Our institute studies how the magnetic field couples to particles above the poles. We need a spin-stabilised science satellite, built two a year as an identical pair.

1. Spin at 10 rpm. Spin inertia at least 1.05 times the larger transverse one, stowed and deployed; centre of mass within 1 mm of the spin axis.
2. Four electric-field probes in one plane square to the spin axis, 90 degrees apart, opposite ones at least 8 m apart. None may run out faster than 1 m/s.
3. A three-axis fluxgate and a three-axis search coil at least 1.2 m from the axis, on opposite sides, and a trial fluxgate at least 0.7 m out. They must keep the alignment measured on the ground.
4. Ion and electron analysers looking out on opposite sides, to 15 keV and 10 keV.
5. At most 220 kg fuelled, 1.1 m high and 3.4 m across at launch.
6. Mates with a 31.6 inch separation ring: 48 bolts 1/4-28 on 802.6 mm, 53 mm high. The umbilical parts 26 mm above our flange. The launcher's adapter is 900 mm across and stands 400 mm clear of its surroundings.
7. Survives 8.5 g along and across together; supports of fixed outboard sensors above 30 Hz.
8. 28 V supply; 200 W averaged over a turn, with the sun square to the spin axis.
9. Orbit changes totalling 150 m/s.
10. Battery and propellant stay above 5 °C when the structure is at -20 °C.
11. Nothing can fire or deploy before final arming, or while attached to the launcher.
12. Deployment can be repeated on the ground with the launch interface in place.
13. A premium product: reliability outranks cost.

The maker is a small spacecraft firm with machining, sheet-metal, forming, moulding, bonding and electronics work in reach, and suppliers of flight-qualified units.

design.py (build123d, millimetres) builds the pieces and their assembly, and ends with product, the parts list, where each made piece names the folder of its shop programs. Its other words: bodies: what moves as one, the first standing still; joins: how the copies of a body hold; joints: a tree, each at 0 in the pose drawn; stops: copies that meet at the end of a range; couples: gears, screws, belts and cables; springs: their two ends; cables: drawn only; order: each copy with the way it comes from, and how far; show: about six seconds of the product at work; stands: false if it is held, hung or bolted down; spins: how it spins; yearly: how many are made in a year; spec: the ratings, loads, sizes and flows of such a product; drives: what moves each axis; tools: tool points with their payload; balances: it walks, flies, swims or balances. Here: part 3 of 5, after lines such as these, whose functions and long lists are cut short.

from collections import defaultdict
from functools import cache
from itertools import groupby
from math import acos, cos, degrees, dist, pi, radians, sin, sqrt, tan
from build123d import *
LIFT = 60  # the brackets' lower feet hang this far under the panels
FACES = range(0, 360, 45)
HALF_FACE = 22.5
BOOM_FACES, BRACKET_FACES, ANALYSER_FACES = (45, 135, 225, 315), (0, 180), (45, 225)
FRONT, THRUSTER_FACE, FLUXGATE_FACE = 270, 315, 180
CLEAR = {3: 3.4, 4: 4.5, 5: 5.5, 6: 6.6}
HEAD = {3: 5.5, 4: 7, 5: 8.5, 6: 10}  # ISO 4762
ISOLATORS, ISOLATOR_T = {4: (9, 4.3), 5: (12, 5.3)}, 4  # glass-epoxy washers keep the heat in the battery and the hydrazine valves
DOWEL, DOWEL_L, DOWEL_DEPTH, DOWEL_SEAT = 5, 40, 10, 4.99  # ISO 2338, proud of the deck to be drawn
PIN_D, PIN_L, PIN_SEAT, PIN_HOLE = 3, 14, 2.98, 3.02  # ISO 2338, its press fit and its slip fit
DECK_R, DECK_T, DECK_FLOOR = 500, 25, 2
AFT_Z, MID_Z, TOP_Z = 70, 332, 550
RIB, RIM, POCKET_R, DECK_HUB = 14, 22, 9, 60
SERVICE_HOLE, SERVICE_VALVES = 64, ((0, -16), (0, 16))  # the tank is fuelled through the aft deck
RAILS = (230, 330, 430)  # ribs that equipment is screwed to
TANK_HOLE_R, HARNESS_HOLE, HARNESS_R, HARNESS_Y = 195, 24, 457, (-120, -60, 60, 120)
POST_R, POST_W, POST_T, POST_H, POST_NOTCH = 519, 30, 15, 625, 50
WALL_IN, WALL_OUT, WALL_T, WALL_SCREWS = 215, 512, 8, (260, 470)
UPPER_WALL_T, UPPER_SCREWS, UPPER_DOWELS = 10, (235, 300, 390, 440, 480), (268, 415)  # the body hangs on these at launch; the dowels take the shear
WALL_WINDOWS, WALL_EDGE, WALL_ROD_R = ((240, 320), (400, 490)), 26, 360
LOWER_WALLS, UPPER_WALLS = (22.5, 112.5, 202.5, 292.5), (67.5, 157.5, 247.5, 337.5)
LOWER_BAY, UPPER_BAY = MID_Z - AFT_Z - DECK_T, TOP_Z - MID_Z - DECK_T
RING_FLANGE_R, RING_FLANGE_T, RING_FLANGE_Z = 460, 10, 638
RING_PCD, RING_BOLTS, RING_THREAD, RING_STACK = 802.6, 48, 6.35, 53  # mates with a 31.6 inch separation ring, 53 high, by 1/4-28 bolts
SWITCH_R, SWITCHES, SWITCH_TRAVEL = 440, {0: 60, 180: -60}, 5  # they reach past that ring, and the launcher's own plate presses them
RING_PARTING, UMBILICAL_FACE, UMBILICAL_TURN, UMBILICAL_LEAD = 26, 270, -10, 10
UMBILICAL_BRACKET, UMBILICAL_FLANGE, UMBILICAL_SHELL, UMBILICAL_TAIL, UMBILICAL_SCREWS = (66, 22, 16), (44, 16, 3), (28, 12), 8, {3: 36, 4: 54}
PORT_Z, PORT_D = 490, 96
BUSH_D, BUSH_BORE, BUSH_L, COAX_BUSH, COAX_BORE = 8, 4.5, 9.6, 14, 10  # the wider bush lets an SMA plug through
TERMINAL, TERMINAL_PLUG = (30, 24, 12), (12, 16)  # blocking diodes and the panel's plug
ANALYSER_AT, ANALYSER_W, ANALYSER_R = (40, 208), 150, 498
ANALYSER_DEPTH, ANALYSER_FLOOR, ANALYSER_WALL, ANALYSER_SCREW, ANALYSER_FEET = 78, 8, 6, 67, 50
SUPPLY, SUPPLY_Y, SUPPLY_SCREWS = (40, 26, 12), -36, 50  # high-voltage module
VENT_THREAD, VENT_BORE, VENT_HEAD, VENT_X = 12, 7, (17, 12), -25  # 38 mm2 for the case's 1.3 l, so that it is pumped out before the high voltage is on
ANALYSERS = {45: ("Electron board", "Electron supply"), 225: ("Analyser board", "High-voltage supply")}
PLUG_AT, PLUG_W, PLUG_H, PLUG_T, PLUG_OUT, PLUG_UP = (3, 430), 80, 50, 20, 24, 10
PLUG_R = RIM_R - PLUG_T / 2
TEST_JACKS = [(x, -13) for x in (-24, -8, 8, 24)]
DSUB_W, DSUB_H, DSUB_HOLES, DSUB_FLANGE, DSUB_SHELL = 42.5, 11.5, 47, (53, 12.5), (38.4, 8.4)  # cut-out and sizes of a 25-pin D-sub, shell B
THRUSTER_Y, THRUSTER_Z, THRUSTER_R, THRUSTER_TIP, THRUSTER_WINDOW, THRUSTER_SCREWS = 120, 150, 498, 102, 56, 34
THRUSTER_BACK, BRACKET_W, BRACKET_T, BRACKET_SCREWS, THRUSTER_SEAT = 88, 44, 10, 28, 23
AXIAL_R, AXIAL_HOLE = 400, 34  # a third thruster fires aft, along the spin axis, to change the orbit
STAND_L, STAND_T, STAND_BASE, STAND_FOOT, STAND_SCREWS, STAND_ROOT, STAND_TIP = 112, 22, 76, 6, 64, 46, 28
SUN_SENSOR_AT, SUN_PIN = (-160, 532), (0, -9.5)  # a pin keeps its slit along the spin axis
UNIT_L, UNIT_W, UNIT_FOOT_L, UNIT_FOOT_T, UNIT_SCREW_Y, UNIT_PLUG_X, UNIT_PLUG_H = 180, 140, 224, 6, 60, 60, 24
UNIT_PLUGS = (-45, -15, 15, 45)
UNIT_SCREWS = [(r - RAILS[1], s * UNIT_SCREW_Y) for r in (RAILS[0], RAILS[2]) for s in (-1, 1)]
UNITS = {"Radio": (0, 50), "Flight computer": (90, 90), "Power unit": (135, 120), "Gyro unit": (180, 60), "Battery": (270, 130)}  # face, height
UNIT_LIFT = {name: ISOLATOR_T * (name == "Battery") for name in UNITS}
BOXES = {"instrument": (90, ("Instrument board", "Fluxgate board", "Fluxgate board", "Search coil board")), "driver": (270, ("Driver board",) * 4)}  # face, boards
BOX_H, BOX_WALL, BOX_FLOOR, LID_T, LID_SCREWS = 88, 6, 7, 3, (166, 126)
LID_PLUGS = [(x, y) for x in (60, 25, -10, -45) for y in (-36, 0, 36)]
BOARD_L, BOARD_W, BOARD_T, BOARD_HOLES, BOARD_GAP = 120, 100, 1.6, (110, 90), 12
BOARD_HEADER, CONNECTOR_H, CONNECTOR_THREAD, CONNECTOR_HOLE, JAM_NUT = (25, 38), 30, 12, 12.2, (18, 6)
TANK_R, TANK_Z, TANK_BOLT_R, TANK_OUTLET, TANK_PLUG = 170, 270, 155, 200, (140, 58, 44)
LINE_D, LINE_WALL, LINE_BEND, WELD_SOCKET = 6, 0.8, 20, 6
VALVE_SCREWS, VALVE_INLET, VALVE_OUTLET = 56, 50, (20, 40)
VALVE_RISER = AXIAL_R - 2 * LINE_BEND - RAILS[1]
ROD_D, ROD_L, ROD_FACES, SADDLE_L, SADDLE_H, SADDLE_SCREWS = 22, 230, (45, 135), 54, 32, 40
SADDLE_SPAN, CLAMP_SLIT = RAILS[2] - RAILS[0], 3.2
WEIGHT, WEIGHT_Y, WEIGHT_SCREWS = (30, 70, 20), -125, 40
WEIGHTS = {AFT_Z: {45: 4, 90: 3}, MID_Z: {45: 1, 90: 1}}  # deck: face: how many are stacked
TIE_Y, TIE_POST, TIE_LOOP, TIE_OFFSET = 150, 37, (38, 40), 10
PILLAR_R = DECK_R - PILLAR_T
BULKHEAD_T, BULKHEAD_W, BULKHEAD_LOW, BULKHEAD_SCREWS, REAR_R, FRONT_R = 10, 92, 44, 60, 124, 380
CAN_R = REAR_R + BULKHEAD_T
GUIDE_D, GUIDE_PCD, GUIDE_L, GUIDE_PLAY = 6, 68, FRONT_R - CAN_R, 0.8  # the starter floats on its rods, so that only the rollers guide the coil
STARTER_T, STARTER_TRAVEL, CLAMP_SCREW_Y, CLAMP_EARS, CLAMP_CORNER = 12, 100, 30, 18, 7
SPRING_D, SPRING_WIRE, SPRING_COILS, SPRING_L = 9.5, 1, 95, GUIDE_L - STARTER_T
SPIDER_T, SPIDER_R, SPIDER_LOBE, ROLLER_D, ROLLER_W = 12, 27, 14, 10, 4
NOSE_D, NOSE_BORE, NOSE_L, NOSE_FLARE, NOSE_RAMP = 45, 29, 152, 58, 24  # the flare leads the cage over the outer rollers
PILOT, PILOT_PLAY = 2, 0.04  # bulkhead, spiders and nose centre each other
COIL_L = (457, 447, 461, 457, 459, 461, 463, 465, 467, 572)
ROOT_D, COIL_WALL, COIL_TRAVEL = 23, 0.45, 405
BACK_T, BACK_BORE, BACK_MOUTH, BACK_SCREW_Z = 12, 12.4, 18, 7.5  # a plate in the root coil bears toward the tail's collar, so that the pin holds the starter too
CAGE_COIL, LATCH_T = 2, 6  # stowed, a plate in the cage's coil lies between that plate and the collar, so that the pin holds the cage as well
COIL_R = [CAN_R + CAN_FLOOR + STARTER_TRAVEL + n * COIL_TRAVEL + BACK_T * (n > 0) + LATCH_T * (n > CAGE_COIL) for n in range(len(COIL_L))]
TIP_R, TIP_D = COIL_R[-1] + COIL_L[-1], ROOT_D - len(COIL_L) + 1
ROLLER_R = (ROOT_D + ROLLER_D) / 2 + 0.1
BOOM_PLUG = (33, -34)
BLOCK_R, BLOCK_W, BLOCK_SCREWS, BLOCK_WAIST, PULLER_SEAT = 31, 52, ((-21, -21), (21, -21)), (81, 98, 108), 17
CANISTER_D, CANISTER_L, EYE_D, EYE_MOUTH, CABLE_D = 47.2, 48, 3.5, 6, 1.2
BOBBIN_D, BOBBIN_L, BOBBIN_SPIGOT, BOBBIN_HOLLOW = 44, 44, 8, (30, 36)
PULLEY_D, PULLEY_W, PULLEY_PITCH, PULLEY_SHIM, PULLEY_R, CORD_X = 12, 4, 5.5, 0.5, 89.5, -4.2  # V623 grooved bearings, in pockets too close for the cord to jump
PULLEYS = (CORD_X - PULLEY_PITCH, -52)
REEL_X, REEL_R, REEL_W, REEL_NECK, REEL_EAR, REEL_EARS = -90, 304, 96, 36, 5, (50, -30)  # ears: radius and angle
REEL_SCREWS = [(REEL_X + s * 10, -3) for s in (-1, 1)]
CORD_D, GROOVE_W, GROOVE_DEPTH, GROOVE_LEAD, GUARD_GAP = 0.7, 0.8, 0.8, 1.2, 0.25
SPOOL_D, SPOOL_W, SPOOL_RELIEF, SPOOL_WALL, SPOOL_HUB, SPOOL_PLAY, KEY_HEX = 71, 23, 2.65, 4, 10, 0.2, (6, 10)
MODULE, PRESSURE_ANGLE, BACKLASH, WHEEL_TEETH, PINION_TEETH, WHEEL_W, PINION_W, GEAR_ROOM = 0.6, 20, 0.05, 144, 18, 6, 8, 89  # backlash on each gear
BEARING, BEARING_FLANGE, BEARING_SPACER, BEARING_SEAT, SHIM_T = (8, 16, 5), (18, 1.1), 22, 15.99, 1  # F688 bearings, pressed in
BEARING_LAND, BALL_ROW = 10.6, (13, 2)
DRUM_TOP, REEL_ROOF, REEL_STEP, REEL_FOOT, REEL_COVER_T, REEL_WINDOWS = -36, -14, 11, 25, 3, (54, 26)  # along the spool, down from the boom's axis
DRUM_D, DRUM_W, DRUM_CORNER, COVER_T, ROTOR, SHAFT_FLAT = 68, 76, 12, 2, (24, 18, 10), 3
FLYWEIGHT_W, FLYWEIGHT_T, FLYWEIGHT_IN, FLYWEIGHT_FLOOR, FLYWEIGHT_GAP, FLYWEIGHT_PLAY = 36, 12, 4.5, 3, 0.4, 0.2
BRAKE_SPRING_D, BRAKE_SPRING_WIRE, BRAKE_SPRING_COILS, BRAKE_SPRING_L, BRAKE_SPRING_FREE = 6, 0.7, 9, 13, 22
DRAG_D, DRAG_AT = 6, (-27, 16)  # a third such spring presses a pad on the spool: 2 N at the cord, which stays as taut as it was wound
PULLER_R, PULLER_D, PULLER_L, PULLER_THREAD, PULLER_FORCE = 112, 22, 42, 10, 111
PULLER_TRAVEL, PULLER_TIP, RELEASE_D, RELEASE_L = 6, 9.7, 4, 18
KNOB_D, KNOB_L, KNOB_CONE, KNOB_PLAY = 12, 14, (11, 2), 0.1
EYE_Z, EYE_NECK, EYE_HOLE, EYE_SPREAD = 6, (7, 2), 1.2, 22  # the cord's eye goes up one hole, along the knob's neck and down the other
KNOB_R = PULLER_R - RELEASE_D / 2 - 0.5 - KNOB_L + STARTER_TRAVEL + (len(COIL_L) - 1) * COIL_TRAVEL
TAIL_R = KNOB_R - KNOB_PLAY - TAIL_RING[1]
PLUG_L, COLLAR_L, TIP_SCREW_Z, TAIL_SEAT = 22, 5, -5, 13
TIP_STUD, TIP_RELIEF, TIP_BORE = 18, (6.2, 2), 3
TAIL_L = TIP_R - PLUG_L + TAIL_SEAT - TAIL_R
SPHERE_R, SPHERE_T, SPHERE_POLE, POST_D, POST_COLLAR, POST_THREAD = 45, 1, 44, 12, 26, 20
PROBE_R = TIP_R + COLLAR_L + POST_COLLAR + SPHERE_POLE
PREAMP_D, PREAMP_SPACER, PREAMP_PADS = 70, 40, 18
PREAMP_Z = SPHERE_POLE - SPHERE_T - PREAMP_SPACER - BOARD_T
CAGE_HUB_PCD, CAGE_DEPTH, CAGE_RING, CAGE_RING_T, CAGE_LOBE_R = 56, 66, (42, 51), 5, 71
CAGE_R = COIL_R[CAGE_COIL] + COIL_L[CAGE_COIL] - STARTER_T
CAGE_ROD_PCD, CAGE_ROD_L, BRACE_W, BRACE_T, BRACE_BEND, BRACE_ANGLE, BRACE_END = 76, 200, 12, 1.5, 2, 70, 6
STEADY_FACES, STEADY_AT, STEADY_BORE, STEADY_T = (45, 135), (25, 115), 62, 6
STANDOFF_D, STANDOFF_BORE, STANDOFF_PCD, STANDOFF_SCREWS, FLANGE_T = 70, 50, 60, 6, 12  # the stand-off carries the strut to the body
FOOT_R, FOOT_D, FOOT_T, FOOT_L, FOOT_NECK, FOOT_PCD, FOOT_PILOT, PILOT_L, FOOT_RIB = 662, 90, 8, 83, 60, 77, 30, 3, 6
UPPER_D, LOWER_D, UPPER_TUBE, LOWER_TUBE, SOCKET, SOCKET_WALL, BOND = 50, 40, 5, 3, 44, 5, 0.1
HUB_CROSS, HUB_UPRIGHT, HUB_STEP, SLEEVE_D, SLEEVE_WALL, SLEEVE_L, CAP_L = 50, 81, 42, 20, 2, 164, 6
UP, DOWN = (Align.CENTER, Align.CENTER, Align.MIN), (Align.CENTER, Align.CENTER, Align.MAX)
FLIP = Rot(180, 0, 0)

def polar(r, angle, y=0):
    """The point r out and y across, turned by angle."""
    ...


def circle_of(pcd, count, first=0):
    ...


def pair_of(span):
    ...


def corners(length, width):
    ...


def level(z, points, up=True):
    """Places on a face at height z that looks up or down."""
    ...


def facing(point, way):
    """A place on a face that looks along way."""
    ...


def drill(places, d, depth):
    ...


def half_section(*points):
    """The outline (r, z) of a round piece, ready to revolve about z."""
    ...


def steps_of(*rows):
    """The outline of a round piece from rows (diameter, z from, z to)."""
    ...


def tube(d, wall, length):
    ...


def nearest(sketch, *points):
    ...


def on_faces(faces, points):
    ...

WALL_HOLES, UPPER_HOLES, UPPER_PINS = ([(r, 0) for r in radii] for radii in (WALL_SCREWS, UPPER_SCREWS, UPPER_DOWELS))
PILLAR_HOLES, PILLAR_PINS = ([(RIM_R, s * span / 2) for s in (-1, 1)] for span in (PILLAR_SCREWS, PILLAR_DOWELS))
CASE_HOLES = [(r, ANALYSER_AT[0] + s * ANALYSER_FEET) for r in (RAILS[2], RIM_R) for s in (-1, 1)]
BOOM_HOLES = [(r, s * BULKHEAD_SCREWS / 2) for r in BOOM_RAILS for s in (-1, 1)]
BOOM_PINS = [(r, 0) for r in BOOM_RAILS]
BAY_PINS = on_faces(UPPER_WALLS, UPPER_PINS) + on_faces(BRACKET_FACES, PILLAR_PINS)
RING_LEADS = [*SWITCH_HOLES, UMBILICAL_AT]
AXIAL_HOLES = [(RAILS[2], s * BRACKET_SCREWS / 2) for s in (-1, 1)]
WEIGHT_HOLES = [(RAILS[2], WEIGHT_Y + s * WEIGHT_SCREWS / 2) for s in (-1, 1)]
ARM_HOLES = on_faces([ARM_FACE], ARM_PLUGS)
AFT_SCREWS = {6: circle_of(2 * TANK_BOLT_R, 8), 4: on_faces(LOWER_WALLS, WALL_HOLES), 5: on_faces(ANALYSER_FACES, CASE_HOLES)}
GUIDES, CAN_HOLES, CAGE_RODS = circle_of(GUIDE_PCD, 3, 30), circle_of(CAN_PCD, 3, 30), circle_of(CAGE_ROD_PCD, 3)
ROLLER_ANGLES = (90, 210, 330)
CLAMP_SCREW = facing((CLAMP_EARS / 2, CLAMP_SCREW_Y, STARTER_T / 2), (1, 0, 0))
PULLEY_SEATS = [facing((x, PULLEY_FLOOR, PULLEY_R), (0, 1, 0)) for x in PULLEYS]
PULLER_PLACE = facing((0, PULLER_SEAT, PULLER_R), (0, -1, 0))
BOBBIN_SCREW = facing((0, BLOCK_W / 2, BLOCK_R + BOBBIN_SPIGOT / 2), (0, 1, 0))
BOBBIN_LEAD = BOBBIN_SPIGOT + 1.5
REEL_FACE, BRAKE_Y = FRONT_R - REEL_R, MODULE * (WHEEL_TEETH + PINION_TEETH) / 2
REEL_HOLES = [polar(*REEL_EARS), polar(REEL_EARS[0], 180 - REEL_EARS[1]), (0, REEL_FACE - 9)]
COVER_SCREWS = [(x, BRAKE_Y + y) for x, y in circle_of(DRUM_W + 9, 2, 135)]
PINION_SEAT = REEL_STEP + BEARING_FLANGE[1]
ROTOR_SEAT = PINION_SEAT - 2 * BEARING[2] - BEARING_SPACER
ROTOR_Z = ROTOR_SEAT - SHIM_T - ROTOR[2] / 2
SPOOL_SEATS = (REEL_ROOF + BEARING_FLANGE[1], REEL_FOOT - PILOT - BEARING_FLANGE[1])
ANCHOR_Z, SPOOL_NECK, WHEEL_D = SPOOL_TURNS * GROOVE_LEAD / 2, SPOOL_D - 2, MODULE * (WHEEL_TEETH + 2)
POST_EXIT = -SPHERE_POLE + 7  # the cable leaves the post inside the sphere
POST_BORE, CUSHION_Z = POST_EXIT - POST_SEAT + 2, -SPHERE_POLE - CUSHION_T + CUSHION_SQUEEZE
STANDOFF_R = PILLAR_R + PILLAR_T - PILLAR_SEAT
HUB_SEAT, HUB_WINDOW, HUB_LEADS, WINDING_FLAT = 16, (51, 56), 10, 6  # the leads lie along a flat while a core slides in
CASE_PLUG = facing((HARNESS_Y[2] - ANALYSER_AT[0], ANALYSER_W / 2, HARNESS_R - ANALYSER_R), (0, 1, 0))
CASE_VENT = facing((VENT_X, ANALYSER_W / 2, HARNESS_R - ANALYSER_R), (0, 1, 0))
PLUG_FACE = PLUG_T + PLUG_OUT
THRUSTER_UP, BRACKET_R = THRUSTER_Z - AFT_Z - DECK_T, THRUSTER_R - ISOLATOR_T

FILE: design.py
@cache
def make_antenna_stand():
    """An A frame along x, on a base at x = 0."""
    half = [(0, STAND_BASE / 2), (STAND_FOOT, STAND_BASE / 2), (STAND_FOOT, STAND_ROOT / 2), (STAND_L, STAND_TIP / 2)]
    with BuildPart() as stand:
        with BuildSketch() as outline:
            Polygon(*[(x, -y) for x, y in half], *half[::-1], align=None)
            fillet(nearest(outline, half[2], (STAND_FOOT, -STAND_ROOT / 2)), 3.5)
            window = [(BUSH_L, STAND_ROOT / 2 - 8), (STAND_L - 16, STAND_TIP / 2 - 6)]
            Polygon(*[(x, -y) for x, y in window], *window[::-1], align=None, mode=Mode.SUBTRACT)
            fillet(nearest(outline, *window, *[(x, -y) for x, y in window]), 5.5)
        extrude(amount=STAND_T / 2, both=True)
        drill([facing((STAND_FOOT, s * STAND_SCREWS / 2, 0), (1, 0, 0)) for s in (-1, 1)], CLEAR[4], STAND_FOOT)
        drill([facing((0, 0, 0), (-1, 0, 0))], COAX_BUSH, BUSH_L + 4)
        drill([facing((STAND_L, 0, 0), (1, 0, 0))], 10, 20)
    return stand.part


@cache
def make_rod_saddle():
    """A slit clamp round z, with its base at y = 0; the screw at +x draws it shut."""
    with BuildPart() as saddle:
        with BuildSketch() as outline:
            Rectangle(SADDLE_L, SADDLE_H, align=(Align.CENTER, Align.MIN))
            with Locations((0, SADDLE_H / 2)):
                Circle(ROD_D / 2 + 0.02, mode=Mode.SUBTRACT)
                Rectangle(SADDLE_L, CLAMP_SLIT, align=(Align.MIN, Align.CENTER), mode=Mode.SUBTRACT)
        extrude(amount=RIB / 2, both=True)
        drill([facing((s * SADDLE_SCREWS / 2, SADDLE_H, 0), (0, 1, 0)) for s in (-1, 1)], CLEAR[5], SADDLE_H)
    return saddle.part


@cache
def make_balance_weight():
    with BuildPart() as weight:
        Box(*WEIGHT, align=UP)
        drill(level(WEIGHT[2], [(0, s * WEIGHT_SCREWS / 2) for s in (-1, 1)]), CLEAR[5], WEIGHT[2])
    return weight.part


# ---------------------------------------------------------------- bought parts
@cache
def make_cap_screw(m, length):
    with BuildPart() as screw:
        revolve(steps_of((m, -length, 0), (HEAD[m], 0, m)), Axis.Z)
        with BuildSketch(Plane.XY.offset(m)):
            RegularPolygon(0.4 * m, 6, major_radius=False)
        extrude(amount=-0.55 * m, mode=Mode.SUBTRACT)
    return screw.part


@cache
def make_button_screw(m, length):
    r, top = 0.95 * m, 0.55 * m
    with BuildPart() as screw:
        revolve(half_section((0, -length), (m / 2, -length), (m / 2, 0), (r, 0), (r, 0.1 * m), (0.75 * m, 0.38 * m), (0.4 * m, top), (0, top)), Axis.Z)
        with BuildSketch(Plane.XY.offset(top)):
            RegularPolygon(0.3 * m, 6, major_radius=False)
        extrude(amount=-0.3 * m, mode=Mode.SUBTRACT)
    return screw.part


@cache
def make_round(*rows):
    """A plain round bought part from rows (diameter, z from, z to)."""
    with BuildPart() as piece:
        revolve(steps_of(*rows), Axis.Z)
    return piece.part


@cache
def make_ring(outside, bore, width):
    return tube(outside, (outside - bore) / 2, width)


@cache
def make_spacer(m, length):
    """A hexagon spacer with a stud below and a thread above."""
    with BuildPart() as spacer:
        with BuildSketch():
            RegularPolygon(HEAD[m] / 2, 6, major_radius=False)
        extrude(amount=length)
        Cylinder(m / 2, 2 * m, align=DOWN)
        drill([Pos(0, 0, length)], m, 3 * m)
    return spacer.part


@cache
def make_connector():
    """A keyed circular socket with its plug mated."""
    with BuildPart() as connector:
        revolve(steps_of((12, -CONNECTOR_THREAD, 0), (13, 0, 10), (17, 10, 22), (9, 22, CONNECTOR_H)), Axis.Z)
        with BuildSketch():
            RegularPolygon(7.5, 6, major_radius=False)
        extrude(amount=3)
    return connector.part


@cache
def make_arm_plug():
    """A keyed circular socket, closed by a plug that links its pins."""
    with BuildPart() as connector:
        revolve(steps_of((12, -CONNECTOR_THREAD, 0), (13, 0, 10), (17, 10, CONNECTOR_H)), Axis.Z)
        chamfer(connector.edges().group_by(Axis.Z)[-1], 1)
        with BuildSketch():
            RegularPolygon(7.5, 6, major_radius=False)
        extrude(amount=3)
    return connector.part


@cache
def make_umbilical():
    """The craft's half of the separation connector, on its flange at z = 0, with two guide pins that reach into the launcher's half."""
    face = RING_PARTING - UMBILICAL_BRACKET[2]
    with BuildPart() as connector:
        with BuildSketch():
            RectangleRounded(*UMBILICAL_FLANGE[:2], 3)
        extrude(amount=UMBILICAL_FLANGE[2])
        with BuildSketch(Plane.XY.offset(-UMBILICAL_TAIL)):
            SlotOverall(*UMBILICAL_SHELL)
        extrude(amount=UMBILICAL_TAIL + face)
        with Locations(*level(face, pair_of(UMBILICAL_SHELL[0] - 6))):
            Cylinder(1.5, 6, align=UP)
        drill(level(UMBILICAL_FLANGE[2], pair_of(UMBILICAL_SCREWS[3])), CLEAR[3], UMBILICAL_FLANGE[2])
    return connector.part


@cache
def make_vent_plug():
    """Its passage turns a right angle, so that gas leaves and no light enters."""
    with BuildPart() as plug:
        Cylinder(VENT_THREAD / 2, ANALYSER_WALL, align=DOWN)
        with BuildSketch():
            RegularPolygon(VENT_HEAD[0] / 2, 6, major_radius=False)
        extrude(amount=VENT_HEAD[1])
        drill([Pos(0, 0, -ANALYSER_WALL) * FLIP], VENT_BORE, ANALYSER_WALL + VENT_HEAD[1] - 2)
        drill([facing((0, VENT_HEAD[0] / 2, VENT_HEAD[1] / 2), (0, 1, 0))], VENT_BORE - 1, VENT_HEAD[0])
    return plug.part


@cache
def make_bearing_outer_ring():
    with BuildPart() as ring:
        revolve(steps_of((BEARING_FLANGE[0], 0, BEARING_FLANGE[1]), (BEARING[1], BEARING_FLANGE[1], BEARING[2])), Axis.Z)
        drill([Pos(0, 0, BEARING[2])], BEARING_LAND + 0.1, BEARING[2])
        with Locations((0, 0, BEARING[2] / 2)):
            Cylinder(BALL_ROW[0] / 2 + 0.05, BALL_ROW[1] + 0.1, mode=Mode.SUBTRACT)
    return ring.part


@cache
def make_bearing_inner_ring():
    with BuildPart() as ring:
        Cylinder(BEARING_LAND / 2, BEARING[2], align=UP)
        with Locations((0, 0, BEARING[2] / 2)):
            Cylinder(BALL_ROW[0] / 2, BALL_ROW[1])
        drill([Pos(0, 0, BEARING[2])], BEARING[0], BEARING[2])
    return ring.part


@cache
def make_jam_nut():
    with BuildPart() as nut:
        with BuildSketch():
            RegularPolygon(JAM_NUT[0] / 2, 6, major_radius=False)
            Circle(6, mode=Mode.SUBTRACT)
        extrude(amount=JAM_NUT[1])
    return nut.part


@cache
def make_grommet():
    """Lines a hole in a deck's floor; its flange lies on z = 0."""
    with BuildPart() as grommet:
        revolve(steps_of((HARNESS_HOLE - BOND, -DECK_FLOOR, 0), (HARNESS_HOLE + 8, 0, 1.5)), Axis.Z)
        drill([Pos(0, 0, 1.5)], HARNESS_HOLE - 3, 2 * DECK_FLOOR)
    return grommet.part


@cache
def make_harness_clamp():
    """A stand-off with the tie that is drawn round the harness."""
    with BuildPart() as clamp:
        revolve(steps_of((5, -8, 0), (10, 0, TIE_POST)), Axis.Z)
        with BuildSketch(Plane.XZ):
            with Locations((TIE_OFFSET, TIE_POST + 0.5 + TIE_LOOP[1] / 2)):
                RectangleRounded(TIE_LOOP[0] + 2, TIE_LOOP[1] + 2, 4)
                RectangleRounded(*TIE_LOOP, 3, mode=Mode.SUBTRACT)
        extrude(amount=2.4, both=True)
    return clamp.part


@cache
def make_high_voltage_supply():
    length, width, height = SUPPLY
    with BuildPart() as supply:
        Box(SUPPLY_SCREWS + 8, width, 2, align=UP)
        Box(length, width, height, align=UP)
        drill(level(2, [(s * SUPPLY_SCREWS / 2, 0) for s in (-1, 1)]), CLEAR[3], 2)
    return supply.part


@cache
def make_unit(name):
    height = UNITS[name][1]
    with BuildPart() as unit:
        Box(UNIT_FOOT_L, UNIT_W, UNIT_FOOT_T, align=UP)
        with BuildSketch():
            RectangleRounded(UNIT_L, UNIT_W - 2, 8)
        extrude(amount=height)
        with Locations(*level(height, [(UNIT_PLUG_X, y) for y in UNIT_PLUGS])):
            Cylinder(9, UNIT_PLUG_H, align=UP)
        drill(level(UNIT_FOOT_T, UNIT_SCREWS), CLEAR[5], UNIT_FOOT_T)
    return unit.part


@cache
def make_tank():
    """Full, on its skirt at z = 0, with the outlet toward +x, its fill and gas valves below, and the plug of its heaters and sensors on the skirt."""
    centre = TANK_Z - AFT_Z - DECK_T
    with BuildPart() as tank:
        with Locations((0, 0, centre)):
            Sphere(TANK_R, rotation=(0, 0, 180))
        revolve(half_section((132, 0), (TANK_BOLT_R + 12, 0), (TANK_BOLT_R + 12, 14), (135, 14), (135, centre - 90), (132, centre - 90)), Axis.Z)
        outlet = [facing((TANK_OUTLET + WELD_SOCKET, 0, THRUSTER_UP), (1, 0, 0))]
        with Locations(*outlet):
            Cylinder(LINE_D / 2 + 1, 96, align=DOWN)
        with Locations(*level(4 - DECK_T, SERVICE_VALVES)):
            Cylinder(7, DECK_T + 10, align=UP)
        with Locations(TANK_PLUG[:2]):
            Cylinder(8, TANK_PLUG[2], align=UP)
        drill(outlet, LINE_D + 0.04, WELD_SOCKET)
        drill(outlet, LINE_D - 2 * LINE_WALL, 101)
        drill(level(14, circle_of(2 * TANK_BOLT_R, 8)), 6, 14)
    return tank.part


VALVE_UP, RISER_UP = THRUSTER_UP - ISOLATOR_T, THRUSTER_BACK - ISOLATOR_T  # the ports above the valve's foot, and the riser's ends above the deck
VALVE_H = VALVE_UP + 50


@cache
def make_latch_valve():
    with BuildPart() as valve:
        Box(30, VALVE_SCREWS + 16, UNIT_FOOT_T, align=UP)
        Cylinder(17, VALVE_H, align=UP)
        with Locations((0, 0, VALVE_UP)):
            Box(2 * VALVE_RISER + 12, 30, 24)
        stubs = [facing((-VALVE_INLET, 0, VALVE_UP), (-1, 0, 0))] + [facing((VALVE_OUTLET[0], s * VALVE_OUTLET[1], VALVE_UP), (0, s, 0)) for s in (-1, 1)]
        riser = Pos(VALVE_RISER, 0, RISER_UP - ISOLATOR_T)
        with Locations(*stubs, riser):
            Cylinder(LINE_D / 2, 30, align=DOWN)
        drill(stubs[:1], LINE_D - 2 * LINE_WALL, VALVE_INLET + VALVE_RISER + 3)
        drill([riser], LINE_D - 2 * LINE_WALL, RISER_UP - THRUSTER_UP)
        drill(stubs[1:2], LINE_D - 2 * LINE_WALL, 2 * VALVE_OUTLET[1])
        drill(level(UNIT_FOOT_T, [(0, s * VALVE_SCREWS / 2) for s in (-1, 1)]), CLEAR[5], UNIT_FOOT_T)
    return valve.part

@cache
def make_thruster():
    """Inlet, valve, flange at z = 0, heat barrier, catalyst bed and nozzle."""
    back, tip = -THRUSTER_BACK, THRUSTER_TIP
    with BuildPart() as thruster:
        revolve(half_section((0, back), (LINE_D / 2, back), (LINE_D / 2, back + 28), (11, back + 28), (11, 4), (7, 4), (7, 24), (12, 28), (12, 68), (4, 78),
                             (9, tip), (8, tip), (1, 78), (0, 78)), Axis.Z)
        with BuildSketch():
            SlotOverall(THRUSTER_SCREWS + 12, 26)
        extrude(amount=4)
        drill([Pos(0, 0, back) * FLIP], LINE_D - 2 * LINE_WALL, 30)
        drill(level(4, [(s * THRUSTER_SCREWS / 2, 0) for s in (-1, 1)]), CLEAR[4], 4)
    return thruster.part


ROD_TERMINAL = ROD_D / 2 + 5


@cache
def make_torque_rod():
    with BuildPart() as rod:
        Cylinder(ROD_D / 2, ROD_L)
        Box(10, ROD_TERMINAL, 24, align=(Align.CENTER, Align.MIN, Align.CENTER))
    return rod.part


@cache
def make_enable_plug():
    with BuildPart() as plug:
        with BuildSketch():
            RectangleRounded(*DSUB_FLANGE, 1)
        extrude(amount=2)
        with BuildSketch(Plane.XY.offset(-6)):
            RectangleRounded(*DSUB_SHELL, 2.6)
        extrude(amount=16)
        drill(level(2, [(s * DSUB_HOLES / 2, 0) for s in (-1, 1)]), 3.2, 2)
    return plug.part


@cache
def make_pin_puller():
    with BuildPart() as puller:
        revolve(steps_of((PULLER_D, -PULLER_L, 0), (10, 0, PULLER_THREAD)), Axis.Z)
        drill([Pos(0, 0, PULLER_THREAD)], RELEASE_D + 0.05, 26)
    return puller.part


@cache
def make_pulley():
    rim, root, edge = PULLEY_D / 2, PULLEY_PITCH - 0.6, 0.9
    with BuildPart() as pulley:
        revolve(half_section((1.5, 0), (rim, 0), (rim, edge), (root, PULLEY_W / 2), (rim, PULLEY_W - edge), (rim, PULLEY_W), (1.5, PULLEY_W)), Axis.Z)
    return pulley.part


@cache
def make_array_terminal():
    with BuildPart() as terminal:
        Box(*TERMINAL, align=UP)
        Cylinder(TERMINAL_PLUG[0] / 2, TERMINAL[2] + TERMINAL_PLUG[1], align=UP)
    return terminal.part


@cache
def make_sun_sensor():
    with BuildPart() as sensor:
        revolve(steps_of((12, -SUN_STUD, 0), (24, 0, 20), (16, 20, 26)), Axis.Z)
        with Locations(SUN_PIN):
            Cylinder(PIN_D / 2 - 0.02, 5, align=DOWN)
    return sensor.part


@cache
def make_wound_core():
    with BuildPart() as core:
        Cylinder(SLEEVE_D / 2 - SLEEVE_WALL - BOND / 2, SLEEVE_L - 2 * CAP_L - 2)
        with Locations((WINDING_FLAT, 0)):
            Box(SLEEVE_D, SLEEVE_D, SLEEVE_L, align=(Align.MIN, Align.CENTER, Align.CENTER), mode=Mode.SUBTRACT)
    return core.part


STUD_L, SUN_STUD, SWITCH_L, SHOULDER_L = 12, 18, 28, FLYWEIGHT_FLOOR + BRAKE_SPRING_L
SWITCH_TIP = RING_FLANGE_T + RING_STACK + SWITCH_TRAVEL
ANTENNA = ((10, -STUD_L, 0), (40, 0, 38), (12, 38, 46), (28, 46, 76))
SWITCH = ((18, -SWITCH_L, 0), (12, 0, RING_FLANGE_T), (10, RING_FLANGE_T, SWITCH_TIP - 12), (5, SWITCH_TIP - 12, SWITCH_TIP))
PURGE_FITTING = ((8, -8, 0), (15, 0, 6), (10, 6, 14), (14, 14, 22))
TEST_JACK = ((8, -10, 0), (10, 0, 3))
FLYWEIGHT_GUIDE = ((3, -6, 0), (4, 0, SHOULDER_L), (7, SHOULDER_L, SHOULDER_L + 3))


# ---------------------------------------------------------------- where each copy goes, and in which order
AT, BODIES, JOINS = defaultdict(list), defaultdict(list, frame=[]), []
JOINTS, COUPLES, DRIVES, STOPS, SPRINGS, CABLES = [], [], [], [], [], []
ABOVE, BELOW, OUTSIDE = (0, 0, 1), (0, 0, -1), (1, 0, 0)


def side(face, r=0, y=0, z=0):
    """x outward through that face, y across it, z up."""
    return Location((0, 0, LIFT), (0, 0, face)) * Pos(r, y, z)


def wall(face, u=0, height=0, r=0):
    """x across that face, y up, z outward."""
    return side(face) * Location(Plane.YZ) * Pos(u, height, r)


def point(frame, *local):
    return [round(v, 3) for v in (frame * Pos(*local)).position]


def way(frame, local):
    return [round(v, 5) for v in (frame * Pos(local)).position - frame.position]


def within(frame, places):
    return [frame * place for place in places]


class Stage(list):
    """Steps of assembly; what a stage puts belongs to its body, unless another is named."""

    def __init__(self, body="frame"):
        super().__init__()
        self.body = body

    def put(self, name, places, come=ABOVE, travel=60, join=None, body=None):
        """Adds copies that come from their own direction come; join is (copy, kind)."""
        copies = [f"{name}-{len(AT[name]) + k + 1}" for k in range(len(places))]
        AT[name] += places
        BODIES[body or self.body] += copies
        JOINS.extend([copy, *join] for copy in copies if join)
        for direction, alike in groupby(zip(copies, places), lambda pair: way(pair[1], come)):
            self.append({"put": [copy for copy, _ in alike], "from": direction, "travel": travel})
        return copies

    def together(self, count):
        """The last steps put the parts of one bought unit."""
        self[-count:] = [{**self[-count], "put": [copy for step in self[-count:] for copy in step["put"]]}]

    def screws(self, m, length, places, kind="Cap", body=None):
        return self.put(f"{kind} screw M{m}x{length}", places, travel=length + 2, body=body)

    def dowels(self, deck, places):
        """Driven from places on a bolted joint's face, through the holes that were reamed in it."""
        self.put("Dowel", [place * Pos(0, 0, -DECK_T - DOWEL_DEPTH) for place in places], travel=DOWEL_L, join=(deck, "press"))

    def group(self, name, stage, frame, come, travel):
        self += [{"group": name, "steps": stage}, {"put": [f"@{name}"], "from": way(frame, come), "travel": travel}]


def cable(d, finish, *points):
    """A cable from point to point, with bends of more than three diameters; a point is xyz on the frame, or (body, xyz)."""
    stops = [(p[0], Vector(p[1])) if isinstance(p[0], str) else ("frame", Vector(p)) for p in points]
    runs = [b - a for (_, a), (_, b) in zip(stops, stops[1:])]
    through = [(*stops[0], runs[0])]
    for (body, corner), before, after in zip(stops[1:], runs, runs[1:]):
        reach = min(max(3.6 * d * tan(radians(before.get_angle(after) / 2)), 2 * d), 0.48 * before.length, 0.48 * after.length)
        through += [(body, corner - before.normalized() * reach, before), (body, corner + after.normalized() * reach, after)]
    through.append((*stops[-1], runs[-1]))
    CABLES.append({"d": d, "finish": finish, "through": [[body, [round(v, 2) for v in at], [round(v, 4) for v in run.normalized()]] for body, at, run in through]})


def card_stack(stage, boards, floor):
    """Boards on spacers above a case's floor."""
    for k, board in enumerate(boards):
        stage.put("Board spacer", within(floor, level(k * (BOARD_GAP + BOARD_T), corners(*BOARD_HOLES))), travel=10)
        stage.put(board, [floor * Pos(0, 0, k * (BOARD_GAP + BOARD_T) + BOARD_GAP)], travel=BOX_H)
    stage.screws(3, 6, within(floor, level(len(boards) * (BOARD_GAP + BOARD_T), corners(*BOARD_HOLES))))


def sockets(stage, places, thickness, name="Connector"):
    """Connectors through a wall, each with its jam nut behind."""
    stage.put(name, places, travel=CONNECTOR_THREAD + 2)
    stage.put("Jam nut", [place * Pos(0, 0, -thickness) * FLIP for place in places], travel=CONNECTOR_THREAD - thickness + 1)


def clamped_rod(stage, name, frame):
    """A torque rod or damper along the frame's z, in two saddles on its y = 0."""
    rod, ends = Stage(), [frame * Pos(0, 0, s * SADDLE_SPAN / 2) for s in (-1, 1)]
    copy, = rod.put(name, [frame * Pos(0, SADDLE_H / 2, 0)])
    for s, end in zip((-1, 1), ends):
        rod.put("Rod saddle", [end], (0, 0, s), 30, join=(copy, "clamp"))
    stage.group(f"{copy} in its saddles", rod, frame, (0, 1, 0), 60)
    stage.screws(5, 40, [end * facing((s * SADDLE_SCREWS / 2, SADDLE_H, 0), (0, 1, 0)) for end in ends for s in (-1, 1)])


def balance_weights(stage, deck):
    floor = deck + DECK_T
    for face, count in WEIGHTS[deck].items():
        for k in range(count):
            stage.put("Balance weight", [side(face, RAILS[2], WEIGHT_Y, floor + k * WEIGHT[2])], travel=40)
        stage.screws(5, count * WEIGHT[2] + 10, within(side(face), level(floor + count * WEIGHT[2], WEIGHT_HOLES)))


def web(corner, z, height, thickness):
    """A shear wall's place: x outward, y up, z through it."""
    return side(corner, 0, thickness / 2, z + height / 2) * Rot(90, 0, 0)


def isolators(stage, m, foot, holes):
    """Washers under the screw holes of a unit that stands at foot."""
    stage.put(f"Isolator M{m}", within(foot, level(-ISOLATOR_T, holes)), travel=20)


def mounted_thruster(stage, nozzle):
    isolators(stage, 4, nozzle, pair_of(THRUSTER_SCREWS))
    thruster, = stage.put("Thruster", [nozzle], travel=100)
    stage.screws(4, 16, within(nozzle, level(4, pair_of(THRUSTER_SCREWS))))
    return thruster


def lower_bay(stage):
    floor = AFT_Z + DECK_T
    stage.put("Aft deck", [side(0, z=AFT_Z)])
    sockets(stage, within(side(0), level(AFT_Z, ARM_HOLES, up=False)), DECK_FLOOR, "Arm plug")
    tank, = stage.put("Tank", [side(THRUSTER_FACE, z=floor)])
    stage.screws(6, 35, within(side(0), level(AFT_Z, AFT_SCREWS[6], up=False)))
    line, = stage.put("Feed line", [wall(THRUSTER_FACE, 0, THRUSTER_Z, TANK_OUTLET)], travel=330, join=(tank, "weld"))  # orbital welds
    seat, holes = side(THRUSTER_FACE, RAILS[1], 0, floor + ISOLATOR_T), [(0, s * VALVE_SCREWS / 2) for s in (-1, 1)]
    isolators(stage, 5, seat, holes)
    valve, = stage.put("Latch valve", [seat], travel=380)
    stage.screws(5, 20, within(seat, level(UNIT_FOOT_T, holes)))
    JOINS.append([line, valve, "weld"])
    for s in (-1, 1):
        seat, nozzle = side(THRUSTER_FACE, BRACKET_R, s * THRUSTER_Y, floor), wall(THRUSTER_FACE, s * THRUSTER_Y, THRUSTER_Z, THRUSTER_R)
        stage.put("Thruster bracket", [seat], travel=380)
        stage.screws(5, 20, within(seat, level(BRACKET_T, [(RAILS[2] - BRACKET_R, t * BRACKET_SCREWS / 2) for t in (-1, 1)])))
        thruster = mounted_thruster(stage, nozzle)
        start = side(THRUSTER_FACE, RAILS[1] + VALVE_OUTLET[0], s * VALVE_OUTLET[1], THRUSTER_Z) * Rot(90 - 90 * s, 0, 0)
        line, = stage.put("Thruster line", [start], (0, 0, s), 330, join=(valve, "weld"))
        JOINS.append([line, thruster, "weld"])
    seat, nozzle, aft = side(THRUSTER_FACE, z=floor), side(THRUSTER_FACE, AXIAL_R, 0, floor - ISOLATOR_T) * FLIP * Rot(0, 0, 90), Stage()
    aft.put("Thruster plate", [seat])
    thruster = mounted_thruster(aft, nozzle)
    stage.group("aft thruster", aft, seat, ABOVE, 380)
    stage.screws(5, 20, within(seat, level(BRACKET_T, AXIAL_HOLES)))
    line, = stage.put("Riser line", [seat * Pos(RAILS[1] + VALVE_RISER, 0, RISER_UP) * Rot(90, 0, 0)], (0, 1, 0), 300, join=(valve, "weld"))
    JOINS.append([line, thruster, "weld"])
    for name, (face, _) in UNITS.items():
        seat = side(face, RAILS[1], 0, floor + UNIT_LIFT[name])
        if UNIT_LIFT[name]:
            isolators(stage, 5, seat, UNIT_SCREWS)
        stage.put(name, [seat], travel=380)
        stage.screws(5, 16 + UNIT_LIFT[name], within(seat, level(UNIT_FOOT_T, UNIT_SCREWS)))
    balance_weights(stage, AFT_Z)
    for corner, rod in zip(LOWER_WALLS, (None, "Torque rod", "Nutation damper", None)):
        frame, sub = web(corner, floor, LOWER_BAY, WALL_T), Stage()
        if rod:
            sub.put("Lower wall", [frame])
            clamped_rod(sub, rod, frame * Pos(WALL_ROD_R, 0, 0) * Rot(-90, 0, 0))
            stage.group(f"wall with {rod.lower()}", sub, frame, (0, 1, 0), 380)
        else:
            stage.put("Lower wall", [frame], (0, 1, 0), 380)
        stage.screws(4, 35, within(side(corner), level(AFT_Z, WALL_HOLES, up=False)))
    for face in ANALYSER_FACES:
        frame, case = wall(face, *ANALYSER_AT, ANALYSER_R), Stage()
        case.put("Analyser case", [frame])
        card_stack(case, ANALYSERS[face][:1], frame * Pos(0, 0, ANALYSER_FLOOR - ANALYSER_DEPTH))
        sockets(case, [frame * CASE_PLUG], ANALYSER_WALL)
        case.put("Vent plug", [frame * CASE_VENT], travel=ANALYSER_WALL + 2)
        stage.group(f"analyser case {face}", case, frame, (0, 1, 0), 380)
        stage.screws(5, 35, within(side(face), level(AFT_Z, CASE_HOLES, up=False)))


def upper_bay(stage):
    floor, deck = MID_Z + DECK_T, Stage()
    plate, = deck.put("Mid deck", [side(0, z=MID_Z)])
    deck.put("Grommet", within(side(0), level(MID_Z + DECK_FLOOR, on_faces(FACES, [(HARNESS_R, y) for y in HARNESS_Y]))), travel=30, join=(plate, "glue"))
    for name, (face, boards) in BOXES.items():
        frame, box, lid = side(face, RAILS[1], 0, floor), Stage(), Stage()
        box.put("Electronics case", [frame])
        card_stack(box, boards, frame * Pos(0, 0, BOX_FLOOR))
        lid.put("Electronics lid", [frame * Pos(0, 0, BOX_H)])
        sockets(lid, within(frame, level(BOX_H + LID_T, LID_PLUGS)), LID_T)
        box.group(f"lid of the {name} box", lid, frame, ABOVE, 30)
        box.screws(4, 12, within(frame, level(BOX_H + LID_T, corners(*LID_SCREWS))))
        deck.group(f"{name} box", box, frame, ABOVE, 120)
        deck.screws(5, 16, within(frame, level(UNIT_FOOT_T, UNIT_SCREWS)))
    for face in ROD_FACES:
        clamped_rod(deck, "Torque rod", wall(face, 0, floor, RAILS[1]))
    balance_weights(deck, MID_Z)
    deck.put("Harness clamp", [side(face, RAILS[2], TIE_Y, floor) for face in FACES], travel=20)
    frame, panel = wall(FRONT, *PLUG_AT, PLUG_R), Stage()
    panel.put("Plug bracket", [frame])
    panel.put("Enable plug", [frame * Pos(0, PLUG_UP, PLUG_FACE)])
    panel.screws(3, 8, within(frame, level(PLUG_FACE + 2, [(s * DSUB_HOLES / 2, PLUG_UP) for s in (-1, 1)])))
    panel.put("Test jack", within(frame, level(PLUG_FACE, TEST_JACKS)), travel=15)
    deck.group("plug panel", panel, frame, (0, 1, 0), 120)
    for face in BRACKET_FACES:
        frame, pillar = wall(face, 0, PORT_Z), Stage()
        pillar.put("Pillar", [frame * Pos(0, 0, PILLAR_R)])
        pillar.put("Stand-off", [frame * Pos(0, 0, STANDOFF_R)])
        pillar.screws(5, 35, within(frame, level(PILLAR_R, circle_of(STANDOFF_PCD, STANDOFF_SCREWS), up=False)))
        pillar.put("Connector", [frame * Pos(0, 0, FOOT_R + PILOT_L)], travel=CONNECTOR_THREAD + 2)
        deck.group(f"pillar {face}", pillar, frame, (0, 1, 0), 220)
    deck.put("Upper wall", [web(corner, floor, UPPER_BAY, UPPER_WALL_T) for corner in UPPER_WALLS], (0, 1, 0), 220)
    deck.screws(5, 35, within(side(0), level(MID_Z, on_faces(UPPER_WALLS, UPPER_HOLES) + on_faces((*BRACKET_FACES, FRONT), PILLAR_HOLES), up=False)))
    deck.dowels(plate, within(side(0), level(MID_Z, BAY_PINS, up=False)))
    stage.group("equipped mid deck", deck, side(0), ABOVE, 150)
    stage.screws(4, 35, within(side(0), level(floor, on_faces(LOWER_WALLS, WALL_HOLES))))
    top = Stage()
    plate, = top.put("Top deck", [side(0, z=TOP_Z)])
    top.put("Grommet", within(side(0), level(TOP_Z + DECK_T - DECK_FLOOR, RING_LEADS, up=False)), travel=30, join=(plate, "glue"))
    stage.group("top deck", top, side(0), ABOVE, 60)
    stage.screws(5, 35, within(side(0), level(TOP_Z + DECK_T, on_faces(UPPER_WALLS, UPPER_HOLES) + on_faces(BRACKET_FACES, PILLAR_HOLES))))
    stage.dowels(plate, within(side(0), level(TOP_Z + DECK_T, BAY_PINS)))
    for face in FACES:
        stage.put("Corner post", [side(face + HALF_FACE, POST_R)], OUTSIDE)
        stage.screws(5, 25, [wall(face + HALF_FACE, 0, z + DECK_T / 2, POST_R + POST_T) for z in (AFT_Z, MID_Z, TOP_Z)], "Button")


def roller_station(stage, name, frame):
    station = Stage()
    spider, = station.put("Roller spider", [frame])
    axles = [frame * Rot(0, 0, a) * Pos(ROLLER_R, 0, SPIDER_T / 2) * Rot(90, 0, 0) for a in ROLLER_ANGLES]
    station.put("Roller", [axle * Pos(0, 0, -ROLLER_W / 2) for axle in axles], (0, 1, 0), 20)
    station.put("Roller pin", [axle * Pos(0, 0, -SPIDER_LOBE / 2) for axle in axles], travel=16, join=(spider, "press"))
    stage.group(name, station, frame, ABOVE, 30)


def bearing(stage, seat, housing, body):
    """A flanged bearing, pressed in from its flange's side."""
    stage.put("Bearing outer ring", [seat], BELOW, 50, join=(housing, "press"))
    stage.put("Bearing inner ring", [seat], body=body)
    stage.together(2)


def brake_rotor(k, frame):
    """The rotor with its two sprung weights, about the frame's z."""
    stage, stops = Stage(f"brake {k}"), {}
    rotor, = stage.put("Brake rotor", [frame])
    for letter, turn in zip("ab", (0, 180)):
        arm, name = frame * Rot(0, 0, turn), f"flyweight {k}{letter}"
        end = arm * facing((ROTOR[0] / 2, 0, 0), OUTSIDE)
        stops[name], = stage.put("Flyweight", [arm], OUTSIDE, 20, body=name)
        spring, = stage.put("Brake spring", [end * Pos(0, 0, FLYWEIGHT_FLOOR)], travel=25)
        stage.put("Flyweight guide", [end], travel=30)
        SPRINGS.append({"copy": spring, "from": [name, point(end, 0, 0, FLYWEIGHT_FLOOR)], "to": [stage.body, point(end, 0, 0, SHOULDER_L)]})
        JOINTS.append({"name": name, "type": "slide", "on": stage.body, "moves": name, "at": point(end, 0, 0, 0), "axis": way(end, ABOVE), "range": [0, FLYWEIGHT_GAP]})
        STOPS.extend([{"joint": name, "at": 0, "between": [stops[name], rotor]}, {"joint": name, "at": FLYWEIGHT_GAP, "between": [stops[name], f"Reel block-{k}"]}])
    return stage


def reel(k, frame):
    """Cord spool, geared to its flyweight brake."""
    stage, cover, spool, brake, shaft = Stage(), Stage(), f"spool {k}", f"brake {k}", frame * Pos(0, BRAKE_Y)
    block, = stage.put("Reel block", [frame])
    bearing(stage, frame * Pos(0, 0, SPOOL_SEATS[0]) * FLIP, block, spool)
    bearing(stage, shaft * Pos(0, 0, PINION_SEAT) * FLIP, block, brake)
    stage.put("Bearing spacer", [shaft * Pos(0, 0, ROTOR_SEAT + BEARING[2])], BELOW, 50, body=brake)
    bearing(stage, shaft * Pos(0, 0, ROTOR_SEAT), block, brake)
    stage.put("Rotor shim", [shaft * Pos(0, 0, PINION_SEAT)], travel=20, body=brake)
    pinion, = stage.put("Brake pinion", [shaft], body=brake)
    wheel, = stage.put("Cord spool", [frame], body=spool)
    plate, = cover.put("Reel cover", [frame * Pos(0, 0, REEL_FOOT)])
    bearing(cover, frame * Pos(0, 0, SPOOL_SEATS[1]), plate, spool)
    stage.group(f"reel cover {k}", cover, frame, ABOVE, 20)
    stage.screws(3, 8, within(frame, level(REEL_FOOT + REEL_COVER_T, REEL_HOLES)))
    JOINTS.append({"name": spool, "type": "hinge", "on": "frame", "moves": spool, "at": point(frame, 0, 0, 0), "axis": way(frame, ABOVE), "holds_by": [f"Drag pad-{k}", wheel]})
    JOINTS.append({"name": brake, "type": "hinge", "on": "frame", "moves": brake, "at": point(shaft, 0, 0, 0), "axis": way(frame, ABOVE)})
    COUPLES.append({"follows": brake, "drive": spool, "ratio": -WHEEL_TEETH / PINION_TEETH, "between": [pinion, wheel]})
    middle, top = shaft * Pos(0, 0, ROTOR_Z), shaft * Pos(0, 0, ROTOR_Z - ROTOR[2] / 2) * FLIP
    stage.put("Rotor shim", [shaft * Pos(0, 0, ROTOR_SEAT - SHIM_T)], BELOW, 30, body=brake)
    stage.group(f"rotor {k}", brake_rotor(k, middle), frame, BELOW, 30)
    stage.put("Rotor washer", [top], travel=20, body=brake)
    stage.screws(3, 8, [top * Pos(0, 0, 1)], body=brake)
    stage.put("Drag pad", [frame * Pos(*DRAG_AT, DRUM_TOP + BRAKE_SPRING_L)], BELOW, 30)
    stage.put("Brake spring", [frame * Pos(*DRAG_AT, DRUM_TOP)], BELOW, 30)
    stage.put("Drum cover", [frame * Pos(0, 0, DRUM_TOP - COVER_T)], BELOW, 20)
    stage.screws(3, 8, within(frame, level(DRUM_TOP - COVER_T, COVER_SCREWS, up=False)))
    return stage


def release(k, frame):
    """Cable bobbin, cord pulleys and pin puller."""
    stage, pin, seat = Stage(), f"release {k}", frame * PULLER_PLACE
    stage.put("Release block", [frame])
    stage.put("Cable bobbin", [frame * Pos(0, 0, BLOCK_R)], BELOW)
    stage.screws(3, 8, [frame * BOBBIN_SCREW])
    stage.put("Pulley shim", within(frame, PULLEY_SEATS), travel=35)
    stage.put("Pulley", [frame * place * Pos(0, 0, PULLEY_SHIM) for place in PULLEY_SEATS], travel=35)
    stage.screws(3, 12, [frame * place * Pos(0, 0, PULLEY_SHIM + PULLEY_W) for place in PULLEY_SEATS])
    puller = stage.put("Pin puller", [seat], BELOW, 20) + stage.put("Release pin", [seat * Pos(0, 0, PULLER_SEAT - PULLER_TIP)], body=pin)
    stage.together(2)
    JOINTS.append({"name": pin, "type": "slide", "on": "frame", "moves": pin, "at": point(seat, 0, 0, 0), "axis": way(seat, ABOVE), "range": [0, PULLER_TRAVEL]})
    DRIVES.append({"joint": pin, "by": puller, "rated": PULLER_FORCE, "peak": PULLER_FORCE, "speed": 200})
    return stage


def coil_body(k, n):
    """The root coil rides on the starter; the last one carries the probe."""
    return f"starter {k}" if n == 0 else f"boom {k} coil {n + 1}"


def boom_unit(stage, k, face):
    frame, unit, starter = wall(face, 0, PORT_Z), Stage(), coil_body(k, 0)
    at, outward = lambda r: frame * Pos(0, 0, r), way(frame, ABOVE)
    unit.put("Rear bulkhead", [at(REAR_R)])
    can, = unit.put("Can", [at(CAN_R)])
    unit.screws(3, 12, within(frame, level(REAR_R + 3.5, CAN_HOLES, up=False)))
    unit.put("Guide rod", within(frame, level(CAN_R, GUIDES)), travel=140)
    unit.screws(4, 12, within(frame, level(REAR_R + 4.5, GUIDES, up=False)))
    unit.put("Connector", within(frame, level(CAN_R, [BOOM_PLUG])), travel=CONNECTOR_THREAD + 2)
    unit.group(f"release block {k}", release(k, frame), frame, BELOW, 60)
    unit.screws(4, 20, within(frame, level(CAN_R, BLOCK_SCREWS)))
    springs = unit.put("Starter spring", within(frame, level(CAN_R, GUIDES)), travel=GUIDE_L + 10)
    SPRINGS.extend({"copy": spring, "from": ["frame", point(frame, x, y, CAN_R)], "to": [starter, point(frame, x, y, CAN_R + SPRING_L)]} for spring, (x, y) in zip(springs, GUIDES))
    pack = Stage(starter)
    coils = [pack.put(f"Coil {n + 1}", [at(r)], body=coil_body(k, n))[0] for n, r in enumerate(COIL_R)]
    pack.together(len(coils))
    plate, = pack.put("Starter plate", [at(FRONT_R - STARTER_T)], BELOW, 160, join=(coils[0], "clamp"))
    pack.screws(3, 16, [at(FRONT_R - STARTER_T) * CLAMP_SCREW])
    pack.put("Latch plate", [at(COIL_R[CAGE_COIL])], BELOW, COIL_R[CAGE_COIL] - COIL_R[0] + 20, join=(coils[CAGE_COIL], "weld"), body=coil_body(k, CAGE_COIL))
    pack.put("Back plate", [at(COIL_R[0])], BELOW, 20)
    pack.screws(3, 4, [at(COIL_R[0]) * facing((s * ROOT_D / 2, 0, BACK_SCREW_Z), (s, 0, 0)) for s in (-1, 1)], "Button")
    unit.group(f"coil pack {k}", pack, frame, ABOVE, 160)
    nose, nose_r = Stage(), FRONT_R + BULKHEAD_T - PILOT + SPIDER_T
    front, = nose.put("Front bulkhead", [at(FRONT_R)])
    roller_station(nose, f"inner rollers {k}", at(nose_r - SPIDER_T))
    nose.put("Nose", [at(nose_r)])
    nose.screws(3, 25, within(frame, level(FRONT_R + 3.5, CAN_HOLES, up=False)))
    roller_station(nose, f"outer rollers {k}", at(nose_r + NOSE_L))
    nose.screws(3, 20, within(frame, level(nose_r + NOSE_L + SPIDER_T, CAN_HOLES)))
    reel_frame = frame * Location(Plane((REEL_X, 0, REEL_R), x_dir=(1, 0, 0), z_dir=(0, -1, 0)))
    nose.group(f"reel {k}", reel(k, reel_frame), frame, BELOW, 60)
    nose.screws(4, 20, within(frame, level(FRONT_R + BULKHEAD_T, REEL_SCREWS)))
    unit.group(f"nose {k}", nose, frame, ABOVE, TIP_R)
    unit.screws(4, 12, within(frame, level(FRONT_R + BULKHEAD_T - 4.5, GUIDES)))
    stage.group(f"boom unit {k}", unit, frame, ABOVE, 520)
    stage.screws(5, 35, within(side(face), level(TOP_Z + DECK_T, BOOM_HOLES)))
    stage.dowels("Top deck-1", within(side(face), level(TOP_Z + DECK_T, BOOM_PINS)))
    JOINTS.append({"name": starter, "type": "slide", "on": "frame", "moves": starter, "at": point(frame, 0, 0, FRONT_R), "axis": outward, "range": [-STARTER_TRAVEL, 0]})
    STOPS.extend([{"joint": starter, "at": 0, "between": [plate, front]}, {"joint": starter, "at": -STARTER_TRAVEL, "between": [coils[0], can]}])
    for n in range(1, len(coils)):  # the strip pushes each coil out of the last, with 45 N at the tip and 18 N at the root
        name, push = coil_body(k, n), round(18 + 27 * (n - 1) / (len(coils) - 2))
        JOINTS.append({"name": name, "type": "slide", "on": coil_body(k, n - 1), "moves": name, "at": point(frame, 0, 0, COIL_R[n] + 20), "axis": outward, "range": [-COIL_TRAVEL, 0]})
        DRIVES.append({"joint": name, "by": coils[n - 1:n + 1], "rated": push, "peak": push, "speed": 500})
    boom_cables(k, frame, reel_frame)


def boom_cables(k, frame, reel_frame):
    tip, p = coil_body(k, len(COIL_L) - 1), lambda *local: point(frame, *local)
    reach = PULLEY_PITCH / cos(radians(15))
    turns = [(PULLEYS[n], *polar(reach, first + 30 * step)) for n, first in ((1, 195), (0, 285)) for step in range(3)]
    eye = [(tip, p(*polar(CORD_X, s * EYE_SPREAD), KNOB_R + z)) for s, z in ((1, -2), (1, EYE_Z), (-1, EYE_Z), (-1, -2))]
    cable(CORD_D, "white plastic", *[(f"spool {k}", point(reel_frame, 0, -r, ANCHOR_Z)) for r in (SPOOL_HUB / 2, SPOOL_D / 2 + 3)], p(PULLEYS[1] - PULLEY_PITCH - 1.5, 0, BLOCK_WAIST[1]),
          *[p(x + u, 0, PULLEY_R + v) for x, u, v in turns], p(CORD_X, 0, CAN_R),
          (tip, p(CORD_X, 0, KNOB_R - 20)), *eye, (tip, p(CORD_X, 0, KNOB_R - 20)))  # brake cord; its length ends the stroke
    (x, y), back, top = BOOM_PLUG, p(*BOOM_PLUG, CAN_R - CONNECTOR_THREAD), PULLER_SEAT + PULLER_L - 8
    cable(2, "white plastic", back, p(x, y, PULLER_R), p(x, top, PULLER_R), p(PULLER_D / 2, top, PULLER_R))  # release pair
    lead, gap, floor = BLOCK_R + BOBBIN_LEAD, -(BOBBIN_D + CANISTER_D) / 4, BLOCK_R + CANISTER_L - 2
    cable(CABLE_D, "white plastic", back, p(x, y, PULLER_R), p(0, y, BLOCK_WAIST[0]), p(0, y, BLOCK_R - 8), p(0, -6, BLOCK_R - 8), p(0, -6, lead),
          p(0, gap, lead), p(0, gap, floor), p(0, 0, floor), p(0, 0, CAN_R + 20),
          *[(tip, p(u, 0, r)) for u, r in ((0, TAIL_R - 20), (0, PROBE_R + POST_EXIT), (PREAMP_PADS, PROBE_R + POST_EXIT), (PREAMP_PADS, PROBE_R + PREAMP_Z))])  # probe cable

def boom_ends(stage, k, face):
    frame, cage, tip = wall(face, 0, PORT_Z), Stage(coil_body(k, CAGE_COIL)), Stage(coil_body(k, len(COIL_L) - 1))
    hub, ring = frame * Pos(0, 0, CAGE_R) * Rot(0, 0, 90), frame * Pos(0, 0, CAGE_R - CAGE_DEPTH)
    cage.put("Cage ring", [ring * Pos(0, 0, -CAGE_RING_T)])
    rods = cage.put("Cage rod", within(ring, level(-CAGE_RING_T, CAGE_RODS)), BELOW)
    cage.screws(3, 12, within(ring, level(0, CAGE_RODS)))
    cage.put("Cage brace", [ring * Rot(0, 0, a) for a in (0, 120, 240)])
    cage.screws(3, 6, within(ring, level(BRACE_T, circle_of(2 * CAGE_LOBE_R, 3))))
    cage.put("Cage hub", [hub], join=(f"Coil {CAGE_COIL + 1}-{k}", "clamp"))
    cage.screws(3, 6, within(frame, level(CAGE_R - BRACE_T, circle_of(CAGE_HUB_PCD, 3), up=False)))
    for back in STEADY_AT * (face in STEADY_FACES):
        steady, = cage.put("Steady ring", [ring * Pos(0, 0, -back - STEADY_T)], BELOW, CAGE_ROD_L)
        JOINS.extend([steady, rod, "glue"] for rod in rods)
    stage.group(f"cage {k}", cage, frame, ABOVE, TIP_R - CAGE_R + 300)
    stage.screws(3, 16, [hub * CLAMP_SCREW], body=cage.body)
    seat, centre = frame * Pos(0, 0, TIP_R), frame * Pos(0, 0, PROBE_R)
    tail, = tip.put("Tail", [frame * Pos(0, 0, TAIL_R)])
    tip.put("Tail collar", [frame * Pos(0, 0, COIL_R[-1])], BELOW, 80, join=(tail, "weld"))
    tip.put("Tail ring", [frame * Pos(0, 0, KNOB_R + KNOB_L + KNOB_PLAY)], BELOW, join=(tail, "weld"))
    tip.put("Tail knob", [frame * Pos(0, 0, KNOB_R)], BELOW)
    tip.put("Tail ring", [frame * Pos(0, 0, TAIL_R)], BELOW, join=(tail, "weld"))
    tip.put("Tip piece", [seat], join=(tail, "weld"))
    tip.put("Probe post", [centre], travel=TIP_STUD + 2)
    tip.put("Sphere cushion", [centre * Pos(0, 0, CUSHION_Z)])
    tip.put("Inner hemisphere", [centre * FLIP], BELOW)
    tip.put("Preamplifier board", [centre * Pos(0, 0, PREAMP_Z)])
    tip.put("Probe spacer", [centre * Pos(0, 0, PREAMP_Z + BOARD_T)], travel=12)
    tip.put("Outer hemisphere", [centre])
    tip.screws(4, 8, [centre * Pos(0, 0, SPHERE_POLE)], "Button")
    stage.group(f"probe {k}", tip, frame, ABOVE, TAIL_L + 20)
    stage.screws(3, 4, [seat * facing((s * TIP_D / 2, 0, TIP_SCREW_Z), (s, 0, 0)) for s in (-1, 1)], "Button", tip.body)
